An assembly plant moves parts on trains of carts. It needs a tow tractor that pulls them on regular rounds without a driver, and on odd trips with one standing aboard. The plant runs and repairs the tractors itself, so its fitters must reach battery, electrics and drive with hand tools, and be able to tow a dead tractor away. Rounds change monthly, so nothing may be laid in or on the floor. Floors are dry, level concrete, indoors at 5 to 40 °C. People share the aisles, so ISO 3691-4 applies.

The carts' drawbar eyes take a 25 mm pin and lie 290 or 345 mm above the floor. The existing docks charge at 24 V and 100 A through two shoes, one above the other, 90 mm apart about a height of 200 mm. Two pilot pins stand at that height, 82 mm apart.

We need 150 a year, at a works cost near €20,000. The maker is a vehicle-frame welding shop. Its mill travels 762 mm, and no single mould may cost more than €8,000.

| Need | Target or limit |
|---|---|
| Towed load | 3,000 kg |
| Peak drawbar pull | 2,400 N |
| Speed with full train | at least 1.6 m/s |
| Stop from full speed, full train | within 3 m |
| Position at the dock | within 12 mm |
| Driver | 100 kg; 400 N on the steering control |
| Length, width, height | 1,750, 1,100, 2,050 mm |
| Turning circle | 2,800 mm |
| Mass with battery | 650 kg |
| Step height | 120 mm |
| Ground clearance | at least 30 mm |
| Running time | 6 h at 700 W average |
| Recharge | within 2.5 h |

---

**What the train asks for**

1. Tractor, driver and carts make 3,740 kg. At 1.5% rolling resistance they need 3,740 × 9.81 × 0.015 = 550 N. Starting the carts at 0.3 m/s² takes 3,000 × 0.3 + 440 = 1,340 N at the hitch. Hitch and frame are sized for 2,400 N, and the driver's control for 400 N at the grips.

**Turning inside 2.8 m**

2. One steered drive wheel stands in front at x 295 (from the nose), with two free wheels on fixed stub axles at x 1,205. At 90° of steering the tractor turns about the middle of its rear axle, and the bumper's corner sweeps √(1,110² + 395²) + 95 = 1,273 mm, a circle of 2,546.
   - A car-type front axle with 40° of lock sweeps about 3,900 on the same wheelbase, so it fails.
   - Two driven rear wheels with a front castor could turn as tightly, but need two motors, gearboxes and brakes. The cost aim rules them out.

3. The driver stands between battery and backrest, on a floor 96 mm high. The battery lies across the frame ahead of the driver and slides out to the left.

**Drive and steering**

4. A bought 1.8 kW motor stands upright on the steering axis over a 21.1:1 gearbox. The tyre is 230 × 75 polyurethane. The gearbox reaches 75 below the wheel's centre, which leaves 115 − 75 = 40 mm of ground clearance.

5. A 16 N m spring-applied brake on the motor gives 16 × 21.1 / 0.115 = 2,940 N at the tyre. The tyre may slip sooner, at 0.7 × an estimated 4,050 N = 2,840 N, which still stops the train in 1.8² × 3,740 / (2 × 2,840) = 2.1 m. Two red screws parked above it release the brake for towing.

6. Turning the wheel on the spot with a driver aboard takes about 0.7 × 4,350 N × 0.019 m = 58 N m. A tiller shafted to the wheel would put about 58 / 0.39 = 150 N on the driver's hands, and would swing by itself in automatic travel. So an angle sensor reads the tiller, and a servo steers through 40:1 and 90/18 teeth.

| Axis | Needs | Has |
|---|---|---|
| Traction | 550 N steady | 105 / 0.115 = 910 N rated; 2,600 N peak at the motor |
| Steering | 58 N m | 108 N m rated, 200 peak |
| Tiller tilt | 400 × 0.56 = 224 N m at its stops | arm tube 70 × 50 × 3, about 20 MPa; the S235 knuckle's tail, which meets the upright stop, about 120 MPa |
| Tiller swivel | 270 N m tilting, tiller upright | bearings 67.5 apart, about 4.4 kN on the upper one, rated 10.2 static; the 8 mm head plate, 200 wide at its neck, about 130 MPa |

7. A sealed slewing ring carries the drive under a 20 mm plate. A welded seat would need milling after welding, and the frame is longer than the mill's 762 mm. So the seat is milled in this loose plate, 452 wide; two pins and eight M8 hold it on welded webs.

**Frame and hitch**

8. The chassis is mostly S235 sheet and plate, laser cut, folded and welded, which suits the shop and needs no moulds. A 20 mm bumper plate, 980 wide, runs round the front of the 860 body and along its sides to x 710. On each side of the drive a steel block, 210 × 180 × 100, is welded to the base plate as ballast; the two weigh 59 kg.

9. Three 15 mm jaws leave two gaps of 40, centred at 290 and 345. The 25 mm pin sees 2,400 × 55 / 4 = 33 N m, or 22 MPa in C45. An index plunger locks it down, and holds it up for coupling.

10. The rails' welded feet scatter, so they stand in slots 35.5 × 32.5 in the rear beam. The beam is 840 long, too long for the mill, so the slots are plunge-drilled on a jig.

**A floor that knows someone is there**

11. The 6 mm floor rests on four springs of 36 N/mm and sinks 5 mm onto solid bars. Two switches under it trip after 2 mm, at an estimated 230 N in mid-floor.

**Finding the way and sharing the aisle**

12. With nothing allowed on the floor, a navigation lidar stands on a mast, its top at 1,850. Safety scanners sit at both front corners and, tilted, on the crossbar. Stop buttons stand at the crossbar's ends. Two contactors in series, one for each safety channel, cut the traction supply.

**Power and docking**

13. The lithium iron phosphate battery holds 24 × 200 = 4,800 Wh, which is 6.9 h at 700 W. At 100 A it refills in 2 h. A lead battery at 30 Wh/kg would weigh 160 kg instead of 60, and bring the tractor to 682 kg before any ballast.

14. Copper plates 170 × 40, 90 apart about a height of 200, meet the dock's shoes, and two contacts 82 apart its pilots. A contactor keeps the battery's voltage off them until the dock powers the pilots, its voltage is on the plates and the computer agrees.

**Covers**

15. Hood and front deck are vacuum-formed ABS. An injection mould for a hood 856 wide would far exceed €8,000, and folded steel can't follow its double curves.

**Leads that turn**

16. The motor's leads hang in a loop with 550 mm free between two clamps. The tiller's leads run down its hollow spindle to a second loop. The mast's harness runs under the floor and up the rear spine.

**Making, at 150 a year**

- Frame, mast, crossbar, guards: laser, press brake, welding; powder coat.
- Ballast: flame cut from 100 mm plate.
- Stub axles, spindle, its housing, pins: turned.
- Wheels: turned cast iron; a coater casts the treads on.
- Steering gear and pinions: hobbed from tempered 42CrMo4.
- Tiller fork, insulator, contacts: milled.
- Bought: gearbox, motor, brake, servo, slewing ring, tiller head, battery and its catch, sensors, controllers.

**Assembly**

1. Weld and coat the chassis; screw on the bumper while the frame hangs by its lugs.
2. Fit rear wheels and hitch.
3. Build the drive on its carrier at the bench. Screw the electrical panels to the bulkhead, then bring the drive in from the front, pin and bolt it.
4. Fit electrics, head plate, skirt plate and tiller.
5. Fit charging box, crossbar and scanners; then hood, steering cover and lid.
6. Fit the floor, rails, backrest and mast.
7. Slide in the battery, clamp it, plug it, screw its catch to the shelf above, close the door.
8. Set steering zero and foot switches, teach the tilt sensor at both stops; test.

**Service**

- Lid and steering cover come off on their own, and the hood after the steering cover, by screws reached from outside.
- The door is held by magnets; behind it are the battery's plug, clamp and catch.
- Taking off the hood bares drive and power panels, and the lid the logic shelf; reach with hand tools is to be tried on the first tractor.
- For a tow, how the unpowered steering is set straight has to be worked out.

**Check against the brief**

| Target | Verdict |
|---|---|
| 3,000 kg towed | met on the level: 550 N of 910 rated |
| Peak pull 2,400 N | missed: the tyre slips near 2,240 N |
| Speed, 1.6 m/s | met: 3,200 / 60 / 21.1 × π × 0.23 = 1.8 m/s |
| Stop within 3 m | to be tested; 2.1 m calculated |
| Dock within 12 mm | to be tested |
| Driver, 400 N on control | met in S235, which yields at 235 MPa: floor about 70 on its outer bars alone, head plate about 130 |
| Size, 1,750 × 1,100 × 2,050 | met, 1,580 × 980 × 1,850 |
| Turning circle, 2,800 | met, 2,546 |
| Mass | to be weighed; 641 kg calculated, before the rear scanner |
| Step, 120 | met, 96 |
| Ground clearance, 30 | met, 40 under the gearbox; the anti-static strap hangs lower |
| Running time 6 h, recharge 2.5 h | 6.9 h and 2 h calculated, for a new battery at full current; its maker must give capacity and charging current with age and at 5 °C |
| 5 to 40 °C | not shown; besides the battery's cold end, the heat of motor and controllers at 40 °C has to be worked out |
| ISO 3691-4 | missed at the rear, which no safety scanner covers; the rest to be tested |
| Cost | not costed; one drive unit, folded steel and vacuum-formed covers serve it. Bought parts and shop hours have to be summed, and each mould for covers and backrest quoted against €8,000 |

The pull is the main miss, and it stays open. Without driver and ballast the drive wheel would carry an estimated 3,500 N, and the pull itself lifts it: P = 0.7 × (3,500 − P × 345/910) gives 1,940 N. The tractor's pieces make 577 kg and its leads an estimated 5. With 59 kg of ballast it weighs 641 kg, which leaves 9 for the rear scanner, paint and the plates' tolerance. The blocks' middle lies at x 342, so they add 59 × 9.81 × 863/910 = 550 N to the wheel, and the same sum with 4,050 N gives 2,240 N. A full train starts with 1,340 N, but the brief asks for 2,400. That takes 290 N more on the wheel, or 31 kg more ballast, and the tractor would weigh 672 kg. So at least 22 kg must first come out of the rear, where weight doesn't load the drive wheel; which parts can spare it has to be worked out. Grip and wheel load are estimates, and at 2,400 N the motor's peak leaves only 2,600 − 2,400 − 650 × 9.81 × 0.015 = 104 N for gear losses. A helical-bevel gearbox loses about 5%, or 130 N, so the motor needs more peak torque too; then pull and mass must be measured with the ballast in. An oily floor would cut the pull further.

With the clamp off, only friction would hold the 60 kg battery. So a spring bolt on the shelf above drops behind it as it slides in. The bolt overlaps the battery's top edge by 10 and stops it after 13 mm, until a fitter lifts the knob. Beyond the bolt the battery has no stop on its way out, so a trolley must stand ready before the clamp is loosened.

The plates are in the nose, so the tractor backs away from each dock unmanned. A fourth safety scanner must watch the rear; its place clear of the hitch and its safety inputs have to be worked out.

The model below still lacks the last 31 kg of ballast, the lighter rear that makes room for it, the motor's higher peak, and the rear scanner. All four must be in before its release.

design.py (build123d, millimetres) builds the pieces and their assembly, and ends with product, the parts list, where each made piece names the folder of its shop programs. Its other words: bodies: what moves as one, the first standing still; joins: how the copies of a body hold; joints: a tree, each at 0 in the pose drawn; stops: copies that meet at the end of a range; loops: pins that close a linkage; couples: gears, screws, belts and cables; rolls: how it runs on the floor; cables: drawn only; order: each copy with the way it comes from, and how far; show: about six seconds of the product at work; along: threaded on before the wire is fixed; carries: the load of its use; yearly: how many are made in a year; spec: the ratings, loads, sizes and flows of such a product; drives: what moves each axis; tools: tool points with their payload; unit: two parts of one bought reducer or screw. Part 1 of 6:

FILE: design.py
"""Stand-on autonomous tow tractor for 3000 kg. x runs rearward from the bumper's nose, y to the driver's right."""
import functools
import math

from build123d import *


UP, DOWN, FRONT, REAR, LEFT, RIGHT = (0, 0, 1), (0, 0, -1), (-1, 0, 0), (1, 0, 0), (0, -1, 0), (0, 1, 0)
HANDS = (-1, 1)
PITCH = {3: 0.5, 4: 0.7, 5: 0.8, 6: 1, 8: 1.25, 10: 1.5, 16: 2}  # ISO metric coarse
CLEAR = {3: 3.4, 4: 4.5, 5: 5.5, 6: 6.6, 8: 9, 10: 11, 16: 17.5}  # ISO 273 medium
CLINCH = {4: (5.4, 7.9, 2), 5: (6.4, 8.7, 2), 6: (8.7, 11, 4)}  # self-clinching nuts: hole, body, height
BEND_R = {2: 2, 3: 3, 4: 4, 5: 5, 6: 8, 8: 10}  # inside radius for each thickness of sheet


def sin(angle):
    return math.sin(math.radians(angle))


def cos(angle):
    return math.cos(math.radians(angle))


def tan(angle):
    return math.tan(math.radians(angle))


def polar(radius, angles):
    return [(radius * cos(a), radius * sin(a)) for a in angles]


def grid(us, vs):
    return [(u, v) for u in us for v in vs]


def both(size, middle=0):
    return (middle - size, middle + size)


def pairs(points):
    """Each point on the left and on the right."""
    return [(p[0], hand * p[1]) for p in points for hand in HANDS]


def whole(half):
    """An outline from its half on the +y side."""
    return [*half, *[(p[0], -p[1], *p[2:]) for p in reversed(half) if p[1]]]


# Axes
LENGTH, WIDTH, HEIGHT = 1580, 980, 1850
STEER_X, STEER_RANGE = 295, 90  # steering axis, in line with the tiller's spindle
DRIVE_D, DRIVE_W, DRIVE_RIM = 230, 75, 190  # drive wheel
AXLE_X, REAR_D, REAR_W, REAR_RIM, REAR_IN = 1205, 180, 65, 134, 368
TYRE_LIP, TYRE_BOND = 3, 0.03
BEARING_PRESS = 0.02  # bearing seats are N7, each with a shoulder
PIVOT_X, PIVOT_Z, TILLER_ANGLE, TILLER_LOW = 270, 985, 50, 42  # angles above the level; the low stop keeps the hands over the screen's housing
HITCH_X, HITCH_LIFT = 1400, 160

# Chassis. Outlines are (station, height or half width, corner radius).
HALF, SIDE_T = 430, 8
INSIDE = HALF - SIDE_T
BASE_Z, BASE_T = 50, 10
BASE_TOP = BASE_Z + BASE_T
BASE_HALF = [(85, 320, 30), (225, 470, 30), (690, 470, 15), (690, 410, 10), (1106, 410), (1106, 360), (1312, 360)]
WHEEL_WELL_D = 316
BALLAST, BALLAST_AT = (210, 180, 100), (342, 321)  # a steel block on each side of the drive: length, width, height; middle
BASE_WINDOWS = [(590, 125, 190, 120), (915, 155, 320, 170), (1205, 180, 150, 230)]  # middle (its y less 10), length, width
TENON_L, TENON_DEEP, TENON_PLAY, WEB_TENON = 60, 9, 0.2, (400, 210)  # webs and axle plates key into the base, the webs into the bulkhead: station, height
SKIRT_X, SKIRT_TOP, SKIRT_RISE, SKIRT_SEAM, SKIRT_CORNER, SKIRT_T = 125, 244, 12, 220, 332, 10
FACET = HALF - SKIRT_CORNER
SKIRT_FACE = SKIRT_X + SIDE_T - SKIRT_T
BAY_REAR, KNEE_OUT, KNEE_LOW, KNEE_HIGH = 722, 24, 600, 690
SIDE_LINE = [(SKIRT_X - 5, BASE_TOP), (BAY_REAR + 4, BASE_TOP), (BAY_REAR + 4, KNEE_LOW, 60), (752, KNEE_HIGH, 60), (752, 810, 200), (746, 864, 14),
             (590, 890, 700), (414, 890, 6), (388, 450, 2000), (388, 304, 58), (234, SKIRT_TOP + SKIRT_RISE, 20), (SKIRT_X - 5, SKIRT_TOP + SKIRT_RISE)]
DOOR_X, DOOR_Z, DOOR_W, DOOR_H, DOOR_T, DOOR_GAP = 584, 416, 228, 632, 3, 2
GRIP_Z, GRIP_SLOT, FAN_Z, FAN_PITCH = 660, (92, 32), 580, 40
DOOR_MAGNETS, DOOR_STOP_T = (DOOR_H / 2 - 18, 70), 5  # from the door's middle: up and along
GRIP_HOOK = 18  # room for the fingers behind the door, above the slot
LIFT_X, LIFT_Z, LIFT_T = (490, 700), 790, 10  # four lifting lugs under the lid, round the centre of mass
LUG_Y, LUG_T, SKIRT_SCREW_Z = 197, 12, (95, 186)
BULKHEAD_X, BULKHEAD_T, BULKHEAD_TOP = 455, 5, 848
POWER_HOLE, POWER_HOLE_D, HARNESS_SLOT, HARNESS_SLOT_Z = (345, 785), 56, (340, 80), 745
CLEAT_SCREWS, CLEAT_DEEP, CLEAT_X, CLEAT_LEADS = grid(both(100), (419,)), 25, 441, [(378, 9), (390, 9), (401, 6), (409, 4)]  # height and diameter of each lead
HEAD_BAR_X, HEAD_BAR, RIB_Y, RIB_T = 428, (40, 590, 12), 178, 8  # carry the tiller's head plate
WALL_T, WALL_TOP = 3, 856
BEARER_Y, BEARER_W, BEARER_H, BEARER_END = 315, 40, 25, 1175
DUCT_W, RISER_X = 110, 1222  # the harness's way under the floor
BUMPER_T, BUMPER_END, BUMPER_R, BUMPER_EDGE = 20, 710, 95, 3
BUMPER_SCREWS = pairs([(105, 268), (260, 451), (652, 451)])
SILL_W, SILL_H, FLOOR_X = 40, BEARER_H, (728, 1098)
SILL_SCREWS = pairs([(x, HALF - SILL_W + 11) for x in (770, 913, 1056)])
FLOOR_Z, FLOOR_T = 90, 6
FLOOR_TONGUES, FLOOR_TONGUE_L, FLOOR_PLAY = [(-333, -180), both(80), (180, 333)], 10, 2.5  # they reach under the axle housing
# Four springs of 36 N/mm carry the floor, and its own 150 N take up 1 of their free length. It sinks 5 more onto bearers, stops and sills
FLOOR_SPRINGS, FLOOR_SPRING_L = pairs([(765, 365), (1060, 365)]), FLOOR_Z - BASE_TOP
FLOOR_SPRING, SPRING_SEAT = (2.8, 19.8, 3.5, FLOOR_SPRING_L + 1), (23, 33, 4)  # wire, outside, active coils, free length; a seat's bore, outside and height
# Each switch is set in its slots to touch the empty floor. It trips 2 lower, at about 230 N in mid-floor, and resets at 1.5
FOOT_X, FOOT_Y, FOOT_Z, FOOT_SWITCH, FOOT_SCREWS = 910, 275, 71, (48, 18, 16), grid(both(15), (0,))
FOOT_LUG, FOOT_SET, FLOOR_STOP_Y, FLOOR_STOP_L = (64, 4, 22), 2.5, 58, 60
FOOT_LUG_Y = FOOT_Y - FOOT_SWITCH[1] / 2 - FOOT_LUG[1]
STRAP_AT = (1290, -60)

# Rear body
ARCH_T, ARCH_TOP, ARCH_HALF = 6, 193, 432
ARCH_LINE = [(1100, BASE_TOP), (1100, 132), (1160, ARCH_TOP), (1250, ARCH_TOP), (1312, 131), (1312, BASE_TOP)]
AXLE_PLATE_Y, AXLE_PLATE_T = 335, 25
CHEEK_T = 10
CHEEK_LINE = [(1088, 98), (1100, 98), (1100, 132, 14), (1160, ARCH_TOP, 14), (1246, ARCH_TOP), (1252, 380, 2500), (1232, 780, 10), (1134, 790, 58), (1092, 400, 3000), (1088, 250, 500)]
REAR_WALL_X, WINDOW_HALF, WINDOW_TOP = 1180, 82, 342
PANEL_T, PANEL_H = 2, 260
BEAM_W, BEAM_H, BEAM_T, BEAM_TOP = 50, 40, 3, 760
SHELF_T, SHELF_HALF = 10, [(REAR_WALL_X + BEAM_W, 250), (1250, 250, 5), (1346, 112, 15)]
SPINE_X, SPINE_HALF, SPINE_T = 1300, 66, 6
HITCH_BOLTS, HITCH_T, HITCH_Z = grid(both(36), (232, 480)), 15, (205, 575)
BACKING_T, AXLE_WASHER_T = 20, 5
AXLE_SUNK = 1.5  # the stub axle ends inside the raw plate, so that its bolt draws its shoulder tight
JAW_Z, HITCH_PIN_D, HITCH_PIN_Z = (255, 310, 365), 25, (215, 580)  # the drawbar's eye lies at 290 or 345
GUIDE_Z, GUIDE_T, LOCK_X, LOCK_GROOVE = 548, 25, 43, (17, 13)  # an index plunger locks the pin down and up; a groove's root and width, which leaves the weldment 2.5 each way
LOCK_Z, LOCK_THREAD, LOCK_TRAVEL = GUIDE_Z + GUIDE_T / 2, 26, 8
RETAINER_D = 8
RAIL_X, RAIL_D, RAIL_T, RAIL_R = REAR_WALL_X + BEAM_W / 2, 32, 2.5, 64
RAIL_FOOT_Z = BEAM_TOP - BEAM_H + BEAM_T
HOOP_Y, HOOP_KNEE, HOOP_TOP, HOOP_TOP_Y, LEAN = 254, 990, 1280, 199, 6.3
HAND_RAIL_Y, HAND_RAIL_KNEE, HAND_RAIL_TOP = 400, 880, 1052
RAIL_SEAT, RAIL_SLOT, RAIL_WASHER = RAIL_D + 0.5, 3, (10.5, 20, 2)  # the feet and their bolts stand in slots along the beam: width at the feet, length over width; ISO 7089 M10
BOARD_T, STRAP_T, STRAP_Z, BACK_SCREW_Y = 15, 5, (45, 205), 125
BOARD_HALF = [(-72, 228, 15), (10, 228, 60), (242, 180, 15)]  # height, half width
# Backrest: height, half width, front face
BACKREST_ROWS = [(-86, 190, -42), (-80, 203, -53), (-60, 210, -63), (-19, 212, -74), (50, 212, -84), (80, 209, -85), (105, 190, -86), (130, 186, -87), (214, 178, -86),
                 (275, 172, -76), (312, 165, -62), (328, 157, -48), (334, 146, -34)]
BACKREST_RIBS = [(-19, 108, 10), (65, 98, 10), (132, 93, 4)]  # height, half length, width
BACKREST_SEAM = [(-76, 120), (-50, 114), *[rib[:2] for rib in BACKREST_RIBS], (175, 90), (194, 89), (208, 83), (214, 68), (214, 40), (214, 0)]
HOOP_CHANNEL = [(0, 252), (-34, 266, 8), (-34, 311, 4), (0, 313)]

# Mast
MAST_X, MAST_DEEP, MAST_T, MAST_FOOT_HALF, MAST_TOP_HALF, MAST_TOP = 1268, 62, 3, 102, 61, 1595
MAST_BOLTS, MAST_DUCT_X = grid((1284, 1314), both(83)), 1282
NECK_W, NECK_DEEP, NECK_T, NECK_Z = 140, 80, 3, 1560
NECK_GAP = 1.5  # between the neck's front wall and the column
NECK_X = MAST_X - NECK_GAP - NECK_T + NECK_DEEP / 2
NECK_SCREW_X, NECK_SCREW_Z, AERIAL_AT = 1300, (1622, 1642), (1308, 1574)
AERIAL_STUD, AERIAL_GRIP, AERIAL_PLUG_L = 26, 4, 16  # the aerial's RP-SMA socket stands inside the column
HATCH, HATCH_Z, HATCH_LAP, HATCH_T = (70, 100), 1493, 14, 2  # a hand hole in the mast's back, just under that socket
HATCH_SCREWS = grid(both(HATCH[0] / 2 + 7), both(HATCH[1] / 2 - 10))
# The neck is screwed to the tongue's left and rear leg, and the head's floor sits on both; the two free sides take up the raw tube's scatter
TONGUE_T, TONGUE_LEGS = 5, (54, 100)  # thickness; width of the left and the rear leg
TONGUE_LEFT, TONGUE_REAR = NECK_T - NECK_W / 2, NECK_X + NECK_DEEP / 2 - NECK_T
NECK_SIDE_SCREWS = grid((NECK_SCREW_X,), NECK_SCREW_Z)
NECK_REAR_SCREWS, NECK_HOLE = grid(both(35), NECK_SCREW_Z[1:]), 10  # ISO 273 coarse
HEAD_X, HEAD_HALF, HEAD_Z, HEAD_TOP, HEAD_R, HEAD_T = (1260, 1496), 245, 1709, 1812, 62, 2
HEAD_CREASE, HEAD_FALL, HEAD_FLOOR_T = 1378, 8, 3
HEAD_REAR_TOP = HEAD_TOP - (HEAD_X[1] - 8 - HEAD_CREASE) * tan(HEAD_FALL)
HEAD_SCREWS = grid(both(HEAD_HALF - 15), (1728, 1778))
SOUNDER_AT = (-90, 1760)
LIDAR_X, LIDAR_W, LIDAR_Z, LIDAR_PITCH, LEVEL_T = 1372, 94, 1747, 70, 5
LEVEL_POSTS, LEVEL_NUT_H = grid(both(18, LIDAR_X - 4), both(92)), 4.7  # the lidar is levelled between nuts on four long screws
LAMP_X, LAMP_W, LAMP_TILT, LAMP_EDGE = 1400, 70, 35, (274, 1803)
LAMP_LEAD_Z, SPOT_LEAD_Z = 1772, 1770
SPOT_W, SPOT_KNEE, SPOT_RISE, SPOT_T = 132, 1728, 82, 3

# Hood and decks. The hood's lines run up its front and up its corner.
HOOD_T, HOOD_TOP, HOOD_DRAFT = 4, 882, 1.5
HOOD_FRONT = [(126, 200), (147, 440), (179, 682), (284, 736), (331, 895)]
HOOD_CORNER = [(224, 200), (227, 420), (239, 640), (294, 712), (350, 895)]
HOOD_RADII, HOOD_TURNS = (0, 900, 42, 50, 0), (47, 44, 36, 22, 12)  # at each point: its radius, and how far the corner facet is turned from the front
HOOD_FRONT_Y, HOOD_SIDE_Y, HOOD_CREASE, OPENING_R = 336, 428, 18, 6.5
HOOD_TRIM = [(100, SKIRT_TOP + 2), (134, SKIRT_TOP + 2, 20), (218, SKIRT_TOP + SKIRT_RISE + 2, 20), (233.6, SKIRT_TOP + SKIRT_RISE + 2, 20), (386, 305.5, 56), (386, 450, 2000), (411.5, HOOD_TOP), (100, HOOD_TOP)]
HOOD_TABS, HOOD_SCREWS = (50, 258), (250, 832)  # half spacing, height; the lower edge drops between the tabs and a keeper
TAB_T, COVER_BRACKET_T = 5, 4
INSET_FOOT, INSET_TILT, INSET_T, TAPE_T = (147, 330), 6.2, 3, 1.5
INSET_HALF = [(0, 0, 600), (14, 160, 50), (360, 215, 4)]  # up its face, half width
RECESS = [(0, 0), (2.5, 0), (10, 4), (20, 7.2), (45, 13.5)]  # round the inset: outward, forward
COVER_HALF, COVER_T, COVER_FOOT, COVER_REAR = 126, 3, 694, 333
COVER_LINE = [(212, 650, 0), (152, 775, 260), (136, 884, 64), (300, 893, 0)]
COVER_SCREW, COVER_SLOT, COVER_NOTCH = (201, 771), 88, (186, 32)  # the notch takes the crossbar's leads: front end, width
DECK_Z, DECK_X, DECK_T = 880, (COVER_REAR + 2, 456), 3.7  # drawn from 4 mm sheet
TRAY_X, TRAY_Y, TRAY_L, TRAY_W = 403, 268, 82, 240
DECK_SCREWS, KNOB_AT = pairs([(TRAY_X, 185)]), (TRAY_X, 345)
COLLAR_T, GLUE_LINE = 10, 0.1
LID_T, LID_LINE = 3, [(458, DECK_Z - 24), (458, DECK_Z), (640, DECK_Z), (BAY_REAR + KNEE_OUT + 3, 863), (BAY_REAR + KNEE_OUT + 3, 826)]
LID_LEDGE_X, LID_REAR_SCREWS, CLIP_AT = 570, grid(both(300), (838,)), (517, 42)  # ledges and screws
LID_HOOK_Y, LID_HOOK_T, LID_HOOK_L = 405, 6, 14  # the lid slides forward until its hooks are under the ledges

# Crossbar, scanners and camera
BAR_T, BAR_TILT, BAR_FOOT, BAR_TOP, BAR_TOP_T = 5, 30, (180, 910), 1040, 3
BAR_FACE = 143  # up the sloping face
BAR_ARM = [(242, BAR_TOP, 3), (333, 892, 3), (530, 892, 5), (530, 820, 5), (279, 820, 5), (228, 909, 3)]
BAR_BOLTS = [(442, 854), (512, 875), (512, 835)]
BAR_TOP_HALF = [(116, HALF - 6), (122, HALF), (238, HALF), (238, 340, 5), (164, 254, 5)]
STOP_AT, CAMERA_Y, CAMERA_Z = (163, 390), -184, 1102
STALK_T, STALK_KNEE, STALK_SCREWS, CAMERA_LEAD_X = 5, 160, (112, 126), 131  # up the sloping face
GUARD_W, GUARD_H, GUARD_DEEP, GUARD_BOW, GUARD_T, TUB_H, TUB_T = 112, 104, 84, 10, 3, 55, 2
GUARD_SCREWS, GUARD_UP, GUARD_LEAD_Z = grid(both(41), (66,)), 73, 36
SCANNER_X, SCANNER_Z, SCANNER_PITCH = 48, 21, 36
TUB_SCREWS = grid(both(40), (7,))

# Charging block
BOX_X, BOX_HALF, BOX_Z, BOX_T = 35, 110, (81, 295), 3
CHARGE_Z, CONTACT_GAP, CONTACT_L, CONTACT_W, CONTACT_T, CONTACT_SUNK = 200, 90, 170, 40, 6, 4
CONTACT_R, CONTACT_PLAY, POST_SINK = 3.2, 0.4, (14, 9)
CONTACT_SCREW_Y, PILOT_Y, PILOT_L, PILOT_W, PILOT_PITCH = 70, 41, 55, 20, 38
INSULATOR, POST_Y, BOX_SCREWS = (182, 142, 20), 82, grid(both(82), (140,))
SLEEVE_D, SLEEVE_L, LUG_PALM, LUG_REACH, CHARGE_SLOT, CHARGE_SLOT_Z = 14, 17, 2.5, 16, (90, 36), 182

# Screen
SCREEN_X, SCREEN_Y, SCREEN_TOP, SCREEN_T = (459, 739), (-INSIDE + 1, -347), 1150, 2
PANEL_X, PANEL_Z, PANEL_SIZE, PANEL_CUT, PANEL_PITCH = 603, 1049, (264, 178), (236, 150), (250, 164)
CONTROL_X, CONTROL_STEP, CONTROL_Z = 490, 45, 929
KEY_AT = (692, 953)  # the key switch faces the driver, in the housing's back
SCREEN_SCREW_Y, SCREEN_SCREW_Z = -377, (904, 1102)
SCREEN_FEET, SCREEN_FLOOR_T, SCREEN_LEAD, SCREEN_LEAD_D = [(495, -404), (495, -362), (610, -362)], 6, (552, -374), 30

# Drive unit, about the steering axis
CARRIER_Z, CARRIER_T, SEAT_DEEP, WEB_Y, WEB_T = 350, 20, 2, 212, 15
CARRIER_HALF = [(160 - STEER_X, 120, 30), (240 - STEER_X, 226, 30), (BULKHEAD_X - 1 - STEER_X, 226)]
CARRIER_BOLTS, CARRIER_PINS, CARRIER_PIN = grid((-25, 20, 80, 120), both(WEB_Y)), pairs([(50, WEB_Y)]), (5, 32)
RING_D, RING_SPLIT, RING_BORE, RING_H = 250, 199, 140, 30
RING_TOP, RING_SEAT_D = CARRIER_Z + SEAT_DEEP, RING_D + 0.1
RING_CIRCLE, STOP_ANGLE, LIMIT_ANGLE, STOP_SLEEVE = 114, 105, 97, (18, 20)
RING_BOLTS = polar(RING_CIRCLE, [a for a in range(-165, 180, 30) if abs(a) != STOP_ANGLE])
STOP_BOLTS, LIMIT_SWITCHES = polar(RING_CIRCLE, both(STOP_ANGLE)), polar(104, both(LIMIT_ANGLE))
MOTOR_BOLTS = polar(82.5, [22.5 + 45 * k for k in range(8)])
MODULE, GEAR_TEETH, PINION_TEETH, GEAR_W, BACKLASH = 3, 90, 18, 22, 0.15
PINION_Y = MODULE * (GEAR_TEETH + PINION_TEETH) / 2
GEARBOX_TOP = RING_TOP - RING_H - 2 - GEAR_W
SERVO_NOSE, SERVO_SCREWS = 62, grid(both(32), both(32))
COUNTER_Y, HELICAL, BEVEL = 78, (18, 60), (6, 38)
WHEEL_BOLTS, WHEEL_PILOT, WHEEL_WEB = polar(40, range(0, 360, 72)), 55, (10, 24)
MOTOR_FLANGE, MOTOR_D, MOTOR_TOP, BRAKE_H = 30, 146, 565, 57.4
BRAKE_SCREWS, TERMINAL_X, TERMINAL_STEP = polar(56, (60, 180, 300)), 83, 14
# To tow a dead tractor, two red screws are moved from their parking holes in the lead bridge to holes outside the disc, where they draw the armature off it
RELEASE_HOLES, RELEASE_PARKS = polar(56, (105, 285)), grid((18, 32), (686,))
ENCODER_D, ENCODER_H, ENCODER_EAR_T, ENCODER_SCREWS = 64, 30, 3, grid(both(39), (0,))
POLE_WHEEL, POLE_HUB_D, POLE_KEY_UP, POLE_SCREW_UP = (44, 2, 24), 34, 13, 8  # the encoder's wheel: diameter, underside and top; heights are over the brake
BRAKE_TOP, BRIDGE_HALF = MOTOR_TOP + BRAKE_H, 36.5
STOP_ARM_T, STOP_ARM_HALF = 5, 10.8
# The motor's leads arch from a clamp on the axis, hang down and rise to a clamp on the chassis: 550 free, for a twist of 165 deg a metre
LOOP_Z, LOOP_TURN, LOOP_END, LOOP_T, LOOP_WINDOW = 700, (415, -70), (372, -156, 545), 3, (-20, 8, -23, 23)
PHASE_HOLES, SIGNAL_HOLES = grid((0,), (-TERMINAL_STEP, 0, TERMINAL_STEP)), grid((-13,), (-12, 0, 12))

# Tiller
HEAD_PLATE_T = 8
HEAD_PLATE_TOP = BULKHEAD_TOP + HEAD_PLATE_T
HEAD_PLATE_HALF = [(186, 70, 10), (300, 100, 30), (342, 100, 15), (342, INSIDE - 10, 10), (466, INSIDE - 10, 5)]
HEAD_PLATE_SCREWS, BRACKET_SCREWS = grid((HEAD_BAR_X,), (-280, -130, -45, 45, 130, 280)), grid((COVER_SCREW[0],), both(40))
HOUSING_D, HOUSING_Z, HOUSING_FLANGE, HOUSING_SCREWS = 70, (796, 878), 116, polar(48, range(45, 360, 90))
SWIVEL_STOP_R, SWIVEL_STOP_D, SENSOR_SCREWS = 48, 10, pairs([(0, 30.5)])
SWIVEL_ARM_T, SWIVEL_ARM_HALF, SWIVEL_ARM_SCREWS = 6, 10, polar(29, range(0, 360, 90))
SWIVEL_STOPS = polar(SWIVEL_STOP_R, both(STEER_RANGE + math.degrees(math.asin((SWIVEL_ARM_HALF + SWIVEL_STOP_D / 2) / SWIVEL_STOP_R))))
FRICTION_RING, FRICTION_GAP, HOUSING_RIM = (72, 2.5), 2, 1.2  # a greased O-ring, squeezed by a fifth
UPPER_BEARING, LOWER_BEARING = (35, 62, 14), (25, 52, 15)  # 6007 and 6205: bore, outside, width
GUIDE_LEG, LEAD_GUIDE_T = (38, 744), 2  # leads the tiller's cables away from the motor's: offset and height of its grommet
# The tiller's two leads are gripped in the fork's bore and on the bulkhead, with 560 free between: a twist of 160 deg a metre
TILLER_LEADS, FORK_CLAMP_Z, SWIVEL_LOOP = [(2, 6), (-3.3, 3)], (924, 940), (115, 610)  # each lead's place and diameter; the loop's reach and the height of its bottom
TILLER_CLEAT, TILLER_CLEAT_SCREW = (62, 680), (78, 680)
FORK_Z, FORK_HALF, FORK_GAP = 900, 50, 36.2
FORK_LINE = [(225, FORK_Z), (385, FORK_Z), (385, 952, 10), (322, 966, 22), (288, 1024, 36), (225, 1024, 42)]
FORK_FLOOR, FORK_WELL, FORK_POCKET = 948, 923, (271, 358)  # ahead of the floor a well takes the knuckle's tail
FORK_SCREWS, FORK_POCKET_R, FORK_PILOT, SPINDLE_Z, SPINDLE_BORE = grid(both(16), both(26)), 10.5, 22.1, 762, 14
PIVOT_D, ARM_W, ARM_H, ARM_T, ARM_START, ARM_KNEE, ARM_BEND, ARM_END, ARM_R = 16, 70, 50, 3, 40, 283, 9, 82, 200
KNUCKLE_T, HEAD_BOLTS, HEAD_BOLT_HOLE = 6, (-14, -50), 7
# The head's spigot is screwed into the corner of the tube's left and lower wall; the gaps on the other two sides take up the raw tube's scatter
SPIGOT_L, SPIGOT_GAP, SPIGOT_CHAMFER, LIP_GAP, SPIGOT_SCREWS = 60, (1.5, 3), 5, 1, grid(HEAD_BOLTS, both(20))
HEAD_GLAND, GLAND_AT = (13, 14), (19, 7)  # diameter and length; across and up
KNUCKLE_R, KNUCKLE_TAIL, KNUCKLE_LEG = 22, 60, 39  # the tail meets the front buffer 48 under the pivot
HEEL_X, HEEL_T = 36, 20  # the heel meets the rear buffer 68 behind the pivot
SPRING_EYE, SPRING_PIN, ANCHOR_T, SHOULDER = (286, 969), (188, 3), 4, 12
BUFFER_X, BUFFER_D, BUFFER_H = 338, 30, PIVOT_Z - KNUCKLE_R - FORK_FLOOR
FRONT_BUFFER, FRONT_BUFFER_Z = (40, FORK_FLOOR - FORK_WELL, FORK_POCKET[0] - PIVOT_X + ARM_H / 2 - KNUCKLE_T), (FORK_FLOOR + FORK_WELL) / 2
# A sensor on the right cheek reads a magnet in the pivot pin. It is taught at both stops, to 0.5 deg, and allows manual travel from 46 to 80 deg
TILT_D, TILT_H, TILT_EAR_T, TILT_SCREWS, TILT_LEAD = 30, 14, 3, grid(both(21), (0,)), (STEER_X, 954)
MAGNET_FLATS, MAGNET_H, MAGNET_STUD, PIVOT_LOCK = 12, 5, 8, (5, 32)  # a spring pin through the knuckle's back makes the pivot pin turn with the arm
GAS_LENGTH, GAS_STROKE, GAS_ROD, GAS_TUBE = 215, 60, 122, 108  # it works from 189 to 205 long: 10 short of its end, it still presses the tiller on the upright stop
ARM_BUSH_D, ARM_BUSH_L = 14, ARM_W / 2 - 5.5
# Tiller head: along it, half width, top, bottom
TILLER_HEAD_ROWS = [(0, 42, 27, -30), (36, 42, 26, -58), (90, 40, 23, -92), (135, 40, 18, -110), (184, 40, 7, -98), (220, 39, -4, -94), (244, 38, -14, -70)]
GRIP_D, GRIP_PATH = 33, [(190, 36, -45), (190, 80, -45), (176, 152, -50), (146, 191, -57), (109, 197, -58), (74, 175, -47), (50, 134, -23), (38, 87, -4), (37, 36, 2)]

# Battery and electrics
BATTERY, BATTERY_FOOT, TRAY_Z, TRAY_T, TRAY_HALF, TRAY_BEARER_Y = (208, 640, 405), 20, 140, 3, 385, 220
TRAY_MOUTH, STRIP, STRIP_X = (35, 15), (30, 1), 87  # ramp and flared lips: length, angle; slide strips: width, thickness
PLUG, PLUG_AT, PLUG_NOSE = (83, 40, 95), (DOOR_X - 35, -345, 325), 45  # DIN 43589 160 A: the body, and the socket's mouth
SOCKET_H, PULL_Z = 65, 70  # the battery's pull handle lies under the socket, so nothing stands over plug and leads
CLAMP_SCREWS, CLAMP_T, CLAMP_PAD, CLAMP_GAP = grid(both(50, DOOR_X), (370,)), 3, (80, 16, 3), 2.4
POWER_T, POWER_Y, POWER_W, POWER_Z = 8, 300, 220, (385, 745)
POWER_SCREWS = grid(both(95), (400, 730))
LOGIC_Z, LOGIC_T, LOGIC_HALF, LEDGE, LEDGE_Y = 560, 6, 375, (30, 5, 100), 320
LEDGE_HOLES, FAN_PLUG = pairs([(17, 35)]), (640, -348)
CATCH_AT, CATCH_BOLT, CATCH_SCREWS = (500, -338), (10, 27), grid(both(16), (0,))  # a spring bolt drops behind the battery's top edge: diameter, reach under the shelf's top
LOGIC_SCREWS = grid((BULKHEAD_X + BULKHEAD_T + LEDGE_HOLES[1][0], BAY_REAR - WALL_T - LEDGE_HOLES[1][0]), both(LEDGE_Y + LEDGE_HOLES[1][1]))
# Units: place on the panel (y, z) or shelf (x, y), then length, width and height
POWER_UNITS = {"Traction controller": (-295, 625, 180, 140, 60), "Line contactor": (-255, 455, 70, 50, 80), "Main fuse": (-345, 455, 80, 36, 36),
               "Steering controller": (255, 630, 140, 70, 45), "Converter": (345, 650, 140, 70, 40), "Key relay": (345, 542, 36, 36, 40), "Main contactor": (235, 465, 70, 50, 80),
               "Charge contactor": (300, 465, 70, 50, 80), "Fuse block": (365, 465, 80, 50, 32)}
LOGIC_UNITS = {"Navigation computer": (590, -245, 166, 150, 55), "Safety controller": (590, -85, 150, 100, 70), "Ethernet switch": (590, 205, 150, 70, 32), "Wi-Fi client": (590, 295, 110, 70, 28)}
EAR, EAR_T = 8, 4
PCB_AT, PCB_SIZE, PCB_HOLES, PCB_POST = (590, 65), (160, 110), grid(both(74), both(49)), 10
PCB_PLUGS = {"supply": (-58, -44), "computer": (-34, -44), "safety": (-14, -44), "switch": (6, -44), "screen": (26, -44), "bus": (52, -44), "link": (66, -26),
             "mast": (-48, 44), "panel": (-8, 44), "charge": (22, 44), "fan": (40, 44), "pilot": (58, 44), "plates": (72, 28)}


def spot(at, way=UP, x=None):
    """A place whose z axis points along way."""
    return Plane(origin=at, x_dir=x, z_dir=way).location


def side(y=0):
    """Stations and heights, at y; it faces left."""
    return Plane.XZ.offset(-y)


def across(x=0):
    """Widths and heights, at x; it faces the rear."""
    return Plane.YZ.offset(x)


def level(z):
    return Plane.XY.offset(z)


def rounded_line(corners, closed=False):
    """Lines through corners (u, v, size): a positive size is a radius, a negative one a chamfer."""
    points = [Vector(*c[0]) if isinstance(c[0], tuple) else Vector(c[0], c[1]) for c in corners]
    sizes = [c[1] if isinstance(c[0], tuple) else c[2] if len(c) > 2 else 0 for c in corners]
    runs = []
    for k, (p, size) in enumerate(zip(points, sizes)):
        a, b = (points[k - 1] - p).normalized(), (points[(k + 1) % len(points)] - p).normalized()
        half = a.get_angle(b) / 2
        if size > 0:
            runs.append((p + a * (size / tan(half)), p + (a + b).normalized() * (size / sin(half) - size), p + b * (size / tan(half))))
        else:
            runs.append((p - a * size, p - b * size) if size else (p,))
    edges = []
    for k, run in enumerate(runs):
        if len(run) > 1:
            edges.append(Edge.make_three_point_arc(*run) if len(run) == 3 else Edge.make_line(*run))
        following = runs[(k + 1) % len(runs)][0]
        if (closed or k < len(runs) - 1) and (following - run[-1]).length > 1e-6:
            edges.append(Edge.make_line(run[-1], following))
    return Wire(edges)


def shifted(points, amounts):
    """An open line's corners, moved to its right."""
    ways = [(Vector(*b[:2]) - Vector(*a[:2])).normalized() for a, b in zip(points, points[1:])]
    rights = [Vector(w.Y, -w.X) for w in (ways[0], *ways, ways[-1])]
    return [tuple(Vector(*p[:2]) + (a + b) * (d / (1 + a.dot(b))))[:2] for p, a, b, d in zip(points, rights, rights[1:], amounts)]


class Outline(BaseSketchObject):
    """A polygon with rounded or chamfered corners."""

    def __init__(self, corners, mode=Mode.ADD):
        face = Face(rounded_line(corners, closed=True))
        super().__init__(face if face.normal_at().Z > 0 else -face, mode=mode)


class Folded(Outline):
    """The section of a bent sheet that lies to the right of a line; a third number is a bend's own inside radius."""

    def __init__(self, line, thickness):
        near, far = [], []
        for k, (p, q) in enumerate(zip(line, shifted(line, [thickness] * len(line)))):
            radii = (0, 0)
            if 0 < k < len(line) - 1:
                a, b, r = line[k - 1], line[k + 1], p[2] if len(p) > 2 else BEND_R[thickness]
                leftward = (p[0] - a[0]) * (b[1] - p[1]) > (p[1] - a[1]) * (b[0] - p[0])
                radii = (r, r + thickness) if leftward else (r + thickness, r)
            near.append((*p[:2], radii[0]))
            far.append((*q, radii[1]))
        super().__init__(near + far[::-1])


def panel(u0, u1, v0, v1, radius=0, mode=Mode.ADD):
    Outline([(u0, v0, radius), (u1, v0, radius), (u1, v1, radius), (u0, v1, radius)], mode)


def holes(d, points):
    with Locations(*points):
        Circle(d / 2, mode=Mode.SUBTRACT)


def slots(length, width, points, angle=0):
    with Locations(*points):
        SlotOverall(length, width, rotation=angle, mode=Mode.SUBTRACT)


def bores(plane, d, points, depth):
    with Locations(*[plane.location * Pos(*p) for p in points]):
        Hole(d / 2, depth)


def countersinks(plane, d, points, depth, head=2.24):
    """For ISO 10642 screws, whose heads lie on the plane."""
    with Locations(*[plane.location * Pos(*p) for p in points]):
        Cylinder(CLEAR[d] / 2, depth, align=(Align.CENTER, Align.CENTER, Align.MAX), mode=Mode.SUBTRACT)
        Cone(CLEAR[d] / 2, head * d / 2, (head * d - CLEAR[d]) / 2, align=(Align.CENTER, Align.CENTER, Align.MAX), mode=Mode.SUBTRACT)


def blind_taps(plane, d, points, depth):
    bores(plane, d, points, depth)
    bores(plane, round(d - PITCH[d], 1), points, depth + 3 * PITCH[d])


def block(x0, x1, y0, y1, z0, z1, mode=Mode.ADD):
    with Locations(((x0 + x1) / 2, (y0 + y1) / 2, (z0 + z1) / 2)):
        Box(abs(x1 - x0), abs(y1 - y0), abs(z1 - z0), mode=mode)


def posts(d, z0, z1, points=((0, 0),), plane=Plane.XY, mode=Mode.ADD):
    with Locations(*[plane.location * Pos(*p, (z0 + z1) / 2) for p in points]):
        Cylinder(d / 2, abs(z1 - z0), mode=mode)


def turned(profile, plane=Plane.XZ, mode=Mode.ADD):
    """Revolves (radius, height) about the plane's upright axis."""
    with BuildSketch(plane) as section:
        Outline(profile)
    revolve(section.sketch, Axis(plane.origin, plane.y_dir), mode=mode)


@functools.cache
def make_ring(bore, outside, height, edge=0):
    with BuildPart() as ring:
        turned([(bore / 2, 0, -edge), (outside / 2, 0, -edge), (outside / 2, height, -edge), (bore / 2, height, -edge)])
    return ring.part


def eased(rows, count):
    """Rows at even steps, on curves through the given ones that never overshoot them."""
    steps = [math.dist(a, b) for a, b in zip(rows, rows[1:])]
    rates = [[(v - u) / h for u, v in zip(a, b)] for a, b, h in zip(rows, rows[1:], steps)]
    slopes = [rates[0], *([2 * p * q / (p + q) if p * q > 0 else 0 for p, q in zip(a, b)] for a, b in zip(rates, rates[1:])), rates[-1]]
    out = []
    for i in range(count):
        s, k = i * sum(steps) / (count - 1), 0
        while k < len(steps) - 1 and s > steps[k]:
            s, k = s - steps[k], k + 1
        t, h = s / steps[k], steps[k]
        out.append([(1 + 2 * t) * (1 - t) ** 2 * a + t * (1 - t) ** 2 * h * p + t * t * (3 - 2 * t) * b + t * t * (t - 1) * h * q
                    for a, b, p, q in zip(rows[k], rows[k + 1], slopes[k], slopes[k + 1])])
    return out


def on_line(line, z):
    """The station at which a rising line passes the height z, and its lean from upright there."""
    a, b = next((a, b) for a, b in zip(line, line[1:]) if a[1] <= z <= b[1])
    return a[0] + (b[0] - a[0]) * (z - a[1]) / (b[1] - a[1]), math.degrees(math.atan2(b[0] - a[0], b[1] - a[1]))


def leaning(x, z, lean):
    """A face that looks forward and leans back; u runs to the left, v up it."""
    return Plane((x, 0, z), LEFT, (-cos(lean), 0, sin(lean)))


def hood_face(z):
    x, lean = on_line(HOOD_FRONT, z)
    return leaning(x, z, lean)


class Teeth(BaseSketchObject):
    """An involute spur gear, 20 degrees, with a tooth on the x axis."""

    def __init__(self, count):
        pitch = MODULE * count / 2
        base, tip, root = pitch * cos(20), pitch + MODULE, pitch - 1.25 * MODULE
        involute = lambda r: math.degrees(math.sqrt(max(r * r / base**2 - 1, 0)) - math.acos(min(base / r, 1)))
        half = lambda r: math.degrees((math.pi * MODULE / 2 - BACKLASH) / 2 / pitch) + involute(pitch) - involute(r)
        low = max(base, root + 0.3 * MODULE)
        radii = [low + (tip - low) * k / 5 for k in range(6)]
        foot, edges = half(low) + math.degrees(0.15 * MODULE / root), []
        for middle in [360 * k / count for k in range(count)]:
            at = lambda r, a: Vector(r * cos(middle + a), r * sin(middle + a))
            for hand in HANDS:
                edges.append(Edge.make_spline([at(r, hand * half(r)) for r in radii]))
                edges.append(Edge.make_line(at(low, hand * half(low)), at(root, hand * foot)))
            edges.append(Edge.make_three_point_arc(at(tip, -half(tip)), at(tip, 0), at(tip, half(tip))))
            edges.append(Edge.make_three_point_arc(at(root, foot), at(root, 180 / count), at(root, 360 / count - foot)))
        face = Face(Wire(edges))
        super().__init__(face if face.normal_at().Z > 0 else -face)


def grille(middle, rings, width, web, turn=0):
    """Rings of arc slots, four to a ring, round a centre hole."""
    with Locations(middle):
        for k, radius in enumerate(rings):
            gap = math.degrees((web + width) / radius)
            for start in range(0, 360, 90):
                SlotArc(Edge.make_circle(radius, start_angle=start + turn + 45 * k + gap / 2, end_angle=start + turn + 45 * k + 90 - gap / 2), width, mode=Mode.SUBTRACT)
        Circle(width, mode=Mode.SUBTRACT)


# Places of the sub-assemblies
DRIVE = Pos(STEER_X, 0, 0)
WHEEL = spot((STEER_X, 0, DRIVE_D / 2), LEFT, UP)
HUBS = [spot((AXLE_X, hand * REAR_IN, REAR_D / 2), (0, hand, 0), UP) for hand in HANDS]
PINIONS = [Location((STEER_X, hand * PINION_Y, 0), -90 * hand) for hand in (1, -1)]  # servo, encoder
ARM = Pos(PIVOT_X, 0, PIVOT_Z) * Rot(0, -TILLER_ANGLE, 0)
ARM_TIP = Pos(ARM_KNEE, 0, 0) * Rot(0, ARM_BEND, 0) * Pos(ARM_END, 0, 0)
TILLER_HEAD = ARM * ARM_TIP
SPRING_TOP = (ARM * Pos(SPRING_PIN[0], 0, SPRING_PIN[1])).position
SPRING_WAY = SPRING_TOP - Vector(SPRING_EYE[0], 0, SPRING_EYE[1])
SPRING = spot((SPRING_EYE[0], 0, SPRING_EYE[1]), SPRING_WAY, RIGHT)
BAR = leaning(*BAR_FOOT, -BAR_TILT)
FACETS = [Plane((SKIRT_X + FACET / 2, hand * (SKIRT_CORNER + FACET / 2), BASE_TOP + BUMPER_T + 1), (-1, hand, 0), UP) for hand in HANDS]
GUARDS = [*[f.location for f in FACETS], spot(BAR.from_local_coords((0, GUARD_UP)), BAR.y_dir, BAR.z_dir)]
BACKREST = Pos(RAIL_X, 0, HOOP_KNEE) * Rot(0, LEAN, 0) * Pos(RAIL_D / 2, 0, 0)
INSET = leaning(*INSET_FOOT, INSET_TILT)
SIDE_LAMPS = [Location((LAMP_X, 0, 0), 90 - 90 * hand) for hand in HANDS]
LAMP = Pos(0, *LAMP_EDGE) * Rot(-LAMP_TILT, 0, 0)
SPOT_LAMP = Plane((HEAD_X[1] + HEAD_T + SPOT_T, 0, SPOT_KNEE), RIGHT, (cos(LAMP_TILT), 0, -sin(LAMP_TILT)))
CHARGER = spot((BOX_X, 0, CHARGE_Z), FRONT, LEFT)
DOOR = spot((DOOR_X, -HALF, DOOR_Z), LEFT, REAR)
CAMERA_X = BAR.from_local_coords((0, STALK_KNEE, -BAR_T)).X
UNITS = {**{name: spot((BULKHEAD_X - POWER_T, *u[:2]), FRONT, UP) for name, u in POWER_UNITS.items()},
         **{name: Pos(*u[:2], LOGIC_Z + LOGIC_T) for name, u in LOGIC_UNITS.items()}}
UNITS["Key relay"] *= Rot(0, 0, 90)
UNIT_SIZE = {name: u[2:] for name, u in {**POWER_UNITS, **LOGIC_UNITS}.items()}


def ears(name):
    length, width, _ = UNIT_SIZE[name]
    return grid(both(length / 2 + EAR), both(width / 2 - 10) if width > 100 else (0,))


def unit_screws(names):
    return [UNITS[name] * Pos(*p, EAR_T) for name in names for p in ears(name)]


# Chassis

def mortises(length, width, points):
    with Locations(*points):
        Rectangle(length + TENON_PLAY, width + TENON_PLAY, mode=Mode.SUBTRACT)


def make_base_plate():
    with BuildPart() as plate:
        with BuildSketch():
            Outline(whole(BASE_HALF))
            holes(WHEEL_WELL_D, [(STEER_X, 0)])
            for x, y, length, width in BASE_WINDOWS:
                with Locations(*pairs([(x, y + 10)])):
                    RectangleRounded(length, width, 25, mode=Mode.SUBTRACT)
            mortises(TENON_L, WEB_T, pairs([(WEB_TENON[0], WEB_Y)]))
            mortises(TENON_L, AXLE_PLATE_T, pairs([(AXLE_X, AXLE_PLATE_Y + AXLE_PLATE_T / 2)]))
            holes(6, [STRAP_AT])
            holes(10, FLOOR_SPRINGS)  # drain the spring seats
            holes(8, SILL_SCREWS)
        extrude(amount=BASE_T)
        under = Plane(z_dir=DOWN, x_dir=REAR, origin=(0, 0, 0))
        countersinks(under, 8, BUMPER_SCREWS, BASE_T)
    return plate.part

def side_plate(hand):
    """The flank of the battery bay, bent round at its front into the skirt."""
    line = [(SKIRT_X, hand * SKIRT_SEAM), (SKIRT_X, hand * SKIRT_CORNER), (SKIRT_X + FACET, hand * HALF), (800, hand * HALF)]
    with BuildPart() as plate:
        with BuildSketch():
            Folded(line[::hand], SIDE_T)
        extrude(amount=1000)
        with BuildSketch(side()):
            Outline(SIDE_LINE)
            holes(8, BAR_BOLTS)
            if hand < 0:
                with Locations((DOOR_X, DOOR_Z)):
                    RectangleRounded(DOOR_W, DOOR_H, 14, mode=Mode.SUBTRACT)
        extrude(amount=HALF + 1, both=True, mode=Mode.INTERSECT)
        facet = Plane(FACETS[hand > 0].location * across().location)
        with BuildSketch(facet):  # the skirt's edge rises along the corner
            edge, run = SKIRT_TOP - facet.origin.Z, FACET / 2 / cos(45) - 9
            Outline([(hand * run, edge), (-hand * run, edge + SKIRT_RISE), (-hand * run, edge + 30), (hand * 200, edge + 30), (hand * 200, edge)])
        extrude(amount=120, both=True, mode=Mode.SUBTRACT)
        bores(facet, 5, GUARD_SCREWS, SIDE_T + 1)
        bores(facet, 16, [(0, GUARD_LEAD_Z)], SIDE_T + 1)
    return plate.part


def make_left_side_plate():
    return side_plate(-1)


def make_right_side_plate():
    return side_plate(1)


def make_ballast():
    length, width, height = BALLAST
    with BuildPart() as weight:
        block(*both(length / 2), *both(width / 2), 0, height)
    return weight.part


def make_skirt_lug():
    low, high = SKIRT_SCREW_Z
    with BuildPart() as lug:
        with BuildSketch(across()):
            panel(-22, 58, BASE_TOP, high + low - BASE_TOP)
            holes(10, grid((0,), SKIRT_SCREW_Z))
        extrude(amount=LUG_T / 2, both=True)
    return lug.part


def make_bulkhead():
    with BuildPart() as wall:
        with BuildSketch(side()):
            Folded([(0, BASE_TOP), (0, BULKHEAD_TOP - BULKHEAD_T), (-48, BULKHEAD_TOP - BULKHEAD_T)], BULKHEAD_T)
        extrude(amount=INSIDE, both=True)
        with BuildSketch(across()):
            with Locations((-POWER_HOLE[0], POWER_HOLE[1])):
                Circle(POWER_HOLE_D / 2)
            with Locations((0, HARNESS_SLOT_Z)):
                SlotOverall(*HARNESS_SLOT)
            with Locations(*grid(both(WEB_Y), WEB_TENON[1:])):
                Rectangle(WEB_T + TENON_PLAY, TENON_L + TENON_PLAY)
        extrude(amount=BULKHEAD_T, mode=Mode.SUBTRACT)
        block(-60, -20, *both(46, KNOB_AT[1]), BULKHEAD_TOP - BULKHEAD_T, BULKHEAD_TOP, Mode.SUBTRACT)  # clears the disconnect
        bores(across(), 5, [(hand * POWER_Y + y, z) for hand in HANDS for y, z in POWER_SCREWS] + CLEAT_SCREWS + [TILLER_CLEAT_SCREW], BULKHEAD_T)
        bores(level(BULKHEAD_TOP), CLEAR[8], [(x - BULKHEAD_X, y) for x, y in HEAD_PLATE_SCREWS], BULKHEAD_T)
    return wall.part


HEAD_BAR_Z, RIB_X = BULKHEAD_TOP - BULKHEAD_T - HEAD_BAR[2], HEAD_BAR_X - HEAD_BAR[0] / 2


def make_head_bar():
    width, length, thick = HEAD_BAR
    with BuildPart() as bar:
        block(*both(width / 2), *both(length / 2), 0, thick)
        bores(level(thick), 8, [(0, y) for _, y in HEAD_PLATE_SCREWS], thick)
    return bar.part


def make_bulkhead_rib():
    with BuildPart() as rib:
        with BuildSketch(side()):
            Outline([(BULKHEAD_X - 12, 430), (BULKHEAD_X, 430), (BULKHEAD_X, HEAD_BAR_Z), (RIB_X, HEAD_BAR_Z), (RIB_X, LOOP_Z - 20)])
        extrude(amount=RIB_T / 2, both=True)
    return rib.part


def make_lead_bracket():
    rib_x, rib_y = BULKHEAD_X - LOOP_END[0], RIB_T / 2 - RIB_Y - LOOP_END[1]
    with BuildPart() as bracket:
        with BuildSketch():
            Outline([(-16, -32, 5), (28, -32, 5), (44, rib_y), (rib_x, rib_y), (rib_x, 12), (28, 32, 5), (-16, 32, 5)])
            panel(*[-edge for edge in LOOP_WINDOW], 4, Mode.SUBTRACT)
        extrude(amount=-LOOP_T)
    return bracket.part


def make_lifting_lug():
    with BuildPart() as lug:
        with BuildSketch(across()):
            Outline([(0, 0), (45, 30, 15), (45, 70, 20), (0, 70)])
            holes(20, [(24, 48)])
        extrude(amount=LIFT_T / 2, both=True)
    return lug.part


def make_bay_wall():
    with BuildPart() as wall:
        with BuildSketch(side()):
            Folded([(KNEE_OUT, WALL_TOP), (KNEE_OUT, KNEE_HIGH), (0, KNEE_LOW), (0, BASE_TOP)], WALL_T)
        extrude(amount=INSIDE, both=True)
        with BuildSketch(across()):
            for y in both(BEARER_Y):
                panel(*both(BEARER_W / 2 + 0.5, y), BASE_TOP - 1, BASE_TOP + BEARER_H + 0.5)
            panel(*both(DUCT_W / 2), BASE_TOP - 10, BASE_TOP + BEARER_H, 6)  # harness
        extrude(amount=-WALL_T, mode=Mode.SUBTRACT)
        bores(across(KNEE_OUT), CLINCH[5][0], LID_REAR_SCREWS, WALL_T)
    return wall.part


def make_floor_bearer():
    with BuildPart() as bar:
        block(0, BEARER_END - BULKHEAD_X - BULKHEAD_T, *both(BEARER_W / 2), 0, BEARER_H)
    return bar.part


def make_floor_stop():
    with BuildPart() as bar:
        block(*both(FLOOR_STOP_L / 2), *both(BEARER_W / 2), 0, BEARER_H)
    return bar.part


def box_tube(plane, width, height, wall, length):
    with BuildSketch(plane) as section:
        RectangleRounded(width, height, 2 * wall)
        RectangleRounded(width - 2 * wall, height - 2 * wall, wall, mode=Mode.SUBTRACT)
    extrude(section.sketch, length)


def make_tray_bearer():
    with BuildPart() as tube:
        box_tube(across(-BATTERY[0] / 2 - 10), 40, TRAY_Z - BASE_TOP, 3, BATTERY[0] + 20)
    return tube.part


MOUTH_Y = -TRAY_HALF - TRAY_T
MOUTH_END, MOUTH_FALL = MOUTH_Y - (TRAY_MOUTH[0] - TRAY_T) * cos(TRAY_MOUTH[1]), (TRAY_MOUTH[0] - TRAY_T) * sin(TRAY_MOUTH[1])
RAMP_LINE = [(-TRAY_HALF, 0), (MOUTH_Y, 0), (MOUTH_END, -MOUTH_FALL)]


def make_battery_tray():
    half = BATTERY[0] / 2 + BEND_R[TRAY_T] + TRAY_T
    with BuildPart() as tray:
        with BuildSketch(side()):
            Folded([(half, 30), (half, 0), (-half, 0), (-half, 30)], TRAY_T)
        extrude(amount=TRAY_HALF, both=True)
        with BuildSketch(across()):
            Folded(RAMP_LINE, TRAY_T)
        extrude(amount=STRIP_X + STRIP[0] / 2, both=True)
        with BuildSketch(level(9)):
            for hand in HANDS:
                Folded([(hand * (half - fall), y) for y, fall in RAMP_LINE][::hand], TRAY_T)
        extrude(amount=21)
        bores(Plane.XY, CLINCH[6][0], pairs([(x - DOOR_X, y) for x, y in CLAMP_SCREWS]), TRAY_T)
    return tray.part


def make_slide_strip():
    (width, thick), (_, knee, end) = STRIP, shifted(RAMP_LINE, [TRAY_T] * 3)
    with BuildPart() as strip:
        with BuildSketch(across()):
            Folded([(BATTERY[1] / 2 + 22, TRAY_T), (*knee, BEND_R[TRAY_T] + TRAY_T), end], thick)
        extrude(amount=width / 2, both=True)
    return strip.part


def make_battery_clamp():
    edge, lip = BATTERY[1] / 2, STRIP[1] + BATTERY_FOOT + CLAMP_GAP
    with BuildPart() as clamp:
        with BuildSketch(across()):
            Folded([(TRAY_HALF, 0), (edge + 28, 0), (edge + 28, lip), (edge + 1, lip)], CLAMP_T)
        extrude(amount=STRIP_X - STRIP[0] / 2 - 2, both=True)
        bores(Plane.XY, CLEAR[6], [(x - DOOR_X, y) for x, y in CLAMP_SCREWS], CLAMP_T)
    return clamp.part


def make_lid_ledge():
    leg, wall, length = LEDGE
    with BuildPart() as angle:
        with BuildSketch(side()):
            Outline([(0, 0), (leg, 0), (leg, wall), (wall, wall), (wall, leg), (0, leg)])
        extrude(amount=length / 2, both=True)
    return angle.part


def make_ledge():
    with BuildPart() as angle:
        add(make_lid_ledge())
        bores(Plane.XY, 5, LEDGE_HOLES, LEDGE[1])
    return angle.part


def make_door_stop():
    up, along = DOOR_MAGNETS
    with BuildPart() as stop:
        with BuildSketch():
            panel(*both(along + 25), up - 12, DOOR_H / 2 + 20, 4)
            holes(4, grid(both(along), (up,)))
        extrude(amount=-DOOR_STOP_T)
    return stop.part


def make_door():
    half_w, half_h = DOOR_W / 2 - DOOR_GAP, DOOR_H / 2 - DOOR_GAP
    with BuildPart() as door:
        with BuildSketch():
            RectangleRounded(2 * half_w, 2 * half_h, 12)
            with Locations(*grid(both(80), (-half_h,))):
                Rectangle(16, 2 * DOOR_GAP)  # feet, on the opening's sill
            slots(*GRIP_SLOT, [(0, GRIP_Z - DOOR_Z)])
            grille((0, FAN_Z - DOOR_Z), (8.5, 15, 21.5), 3.5, 3)
            holes(CLEAR[4], grid(both(FAN_PITCH / 2), both(FAN_PITCH / 2, FAN_Z - DOOR_Z)))
        extrude(amount=-DOOR_T)
    return door.part


def carrier_plate(nose):
    with BuildPart() as plate:
        with BuildSketch():
            Outline(whole(CARRIER_HALF))
            holes(RING_SPLIT + 5, [(0, 0)])
            holes(nose, pairs([(0, PINION_Y)]))
            holes(CLEAR[8], RING_BOLTS + STOP_BOLTS + CARRIER_BOLTS)
            holes(CARRIER_PIN[0], CARRIER_PINS)
            holes(6, pairs([(x, PINION_Y + y) for x, y in SERVO_SCREWS]))
        extrude(amount=CARRIER_T)
    return plate.part


def make_drive_carrier():
    with BuildPart() as carrier:
        add(carrier_plate(SERVO_NOSE))
        posts(RING_SEAT_D, 0, SEAT_DEEP, mode=Mode.SUBTRACT)  # seat of the slewing ring
    return carrier.part


def make_carrier_web():
    x, z = WEB_TENON
    with BuildPart() as web:
        with BuildSketch(side()):
            Outline([(340, BASE_TOP), (BULKHEAD_X, BASE_TOP), (BULKHEAD_X, CARRIER_Z), (255, CARRIER_Z), (255, CARRIER_Z - 30)])
            panel(*both(TENON_L / 2, x), BASE_TOP - TENON_DEEP, BASE_TOP)
            panel(BULKHEAD_X, BULKHEAD_X + BULKHEAD_T - 0.5, *both(TENON_L / 2, z))
            holes(85, [(385, 140), (370, 255)])
        extrude(amount=WEB_T / 2, both=True)
        blind_taps(level(CARRIER_Z), 8, [(STEER_X + u, 0) for u, _ in CARRIER_BOLTS[::2]], 19)
        bores(level(CARRIER_Z), CARRIER_PIN[0], [(STEER_X + CARRIER_PINS[0][0], 0)], 16)
    return web.part


BUMPER_RIM = whole([(0, WIDTH / 2, BUMPER_R), (BUMPER_END, WIDTH / 2)])


def bumper_plate():
    inner = [(BUMPER_END, HALF + 1), (SKIRT_X + FACET - 0.5, HALF + 1, 18), (SKIRT_FACE - 1, SKIRT_CORNER - 1.5, 18)]
    with BuildPart() as plate:
        with BuildSketch():
            Outline(whole([*BUMPER_RIM[:2], *inner]))
            holes(8, BUMPER_SCREWS)
        extrude(amount=BUMPER_T)
    return plate.part


def make_bumper():
    with BuildPart() as bumper:
        add(bumper_plate())
        top = bumper.faces().sort_by(Axis.Z)[-1].outer_wire()
        fillet([e for e in top.edges() if e.center().X < BUMPER_R or abs(e.center().Y) > WIDTH / 2 - 1], BUMPER_EDGE)
    return bumper.part


def make_skirt_plate():
    with BuildPart() as plate:
        with BuildSketch(across()):
            panel(*both(SKIRT_SEAM - 1), BASE_TOP, SKIRT_TOP, 2)
            holes(6, grid(both(POST_Y), (CHARGE_Z,)) + BOX_SCREWS)
            slots(*CHARGE_SLOT, [(0, CHARGE_SLOT_Z)], 90)  # charging leads
        extrude(amount=SKIRT_T)
        countersinks(Plane(z_dir=FRONT, x_dir=LEFT, origin=(0, 0, 0)), 10, grid(both(LUG_Y), SKIRT_SCREW_Z), SKIRT_T)
    return plate.part
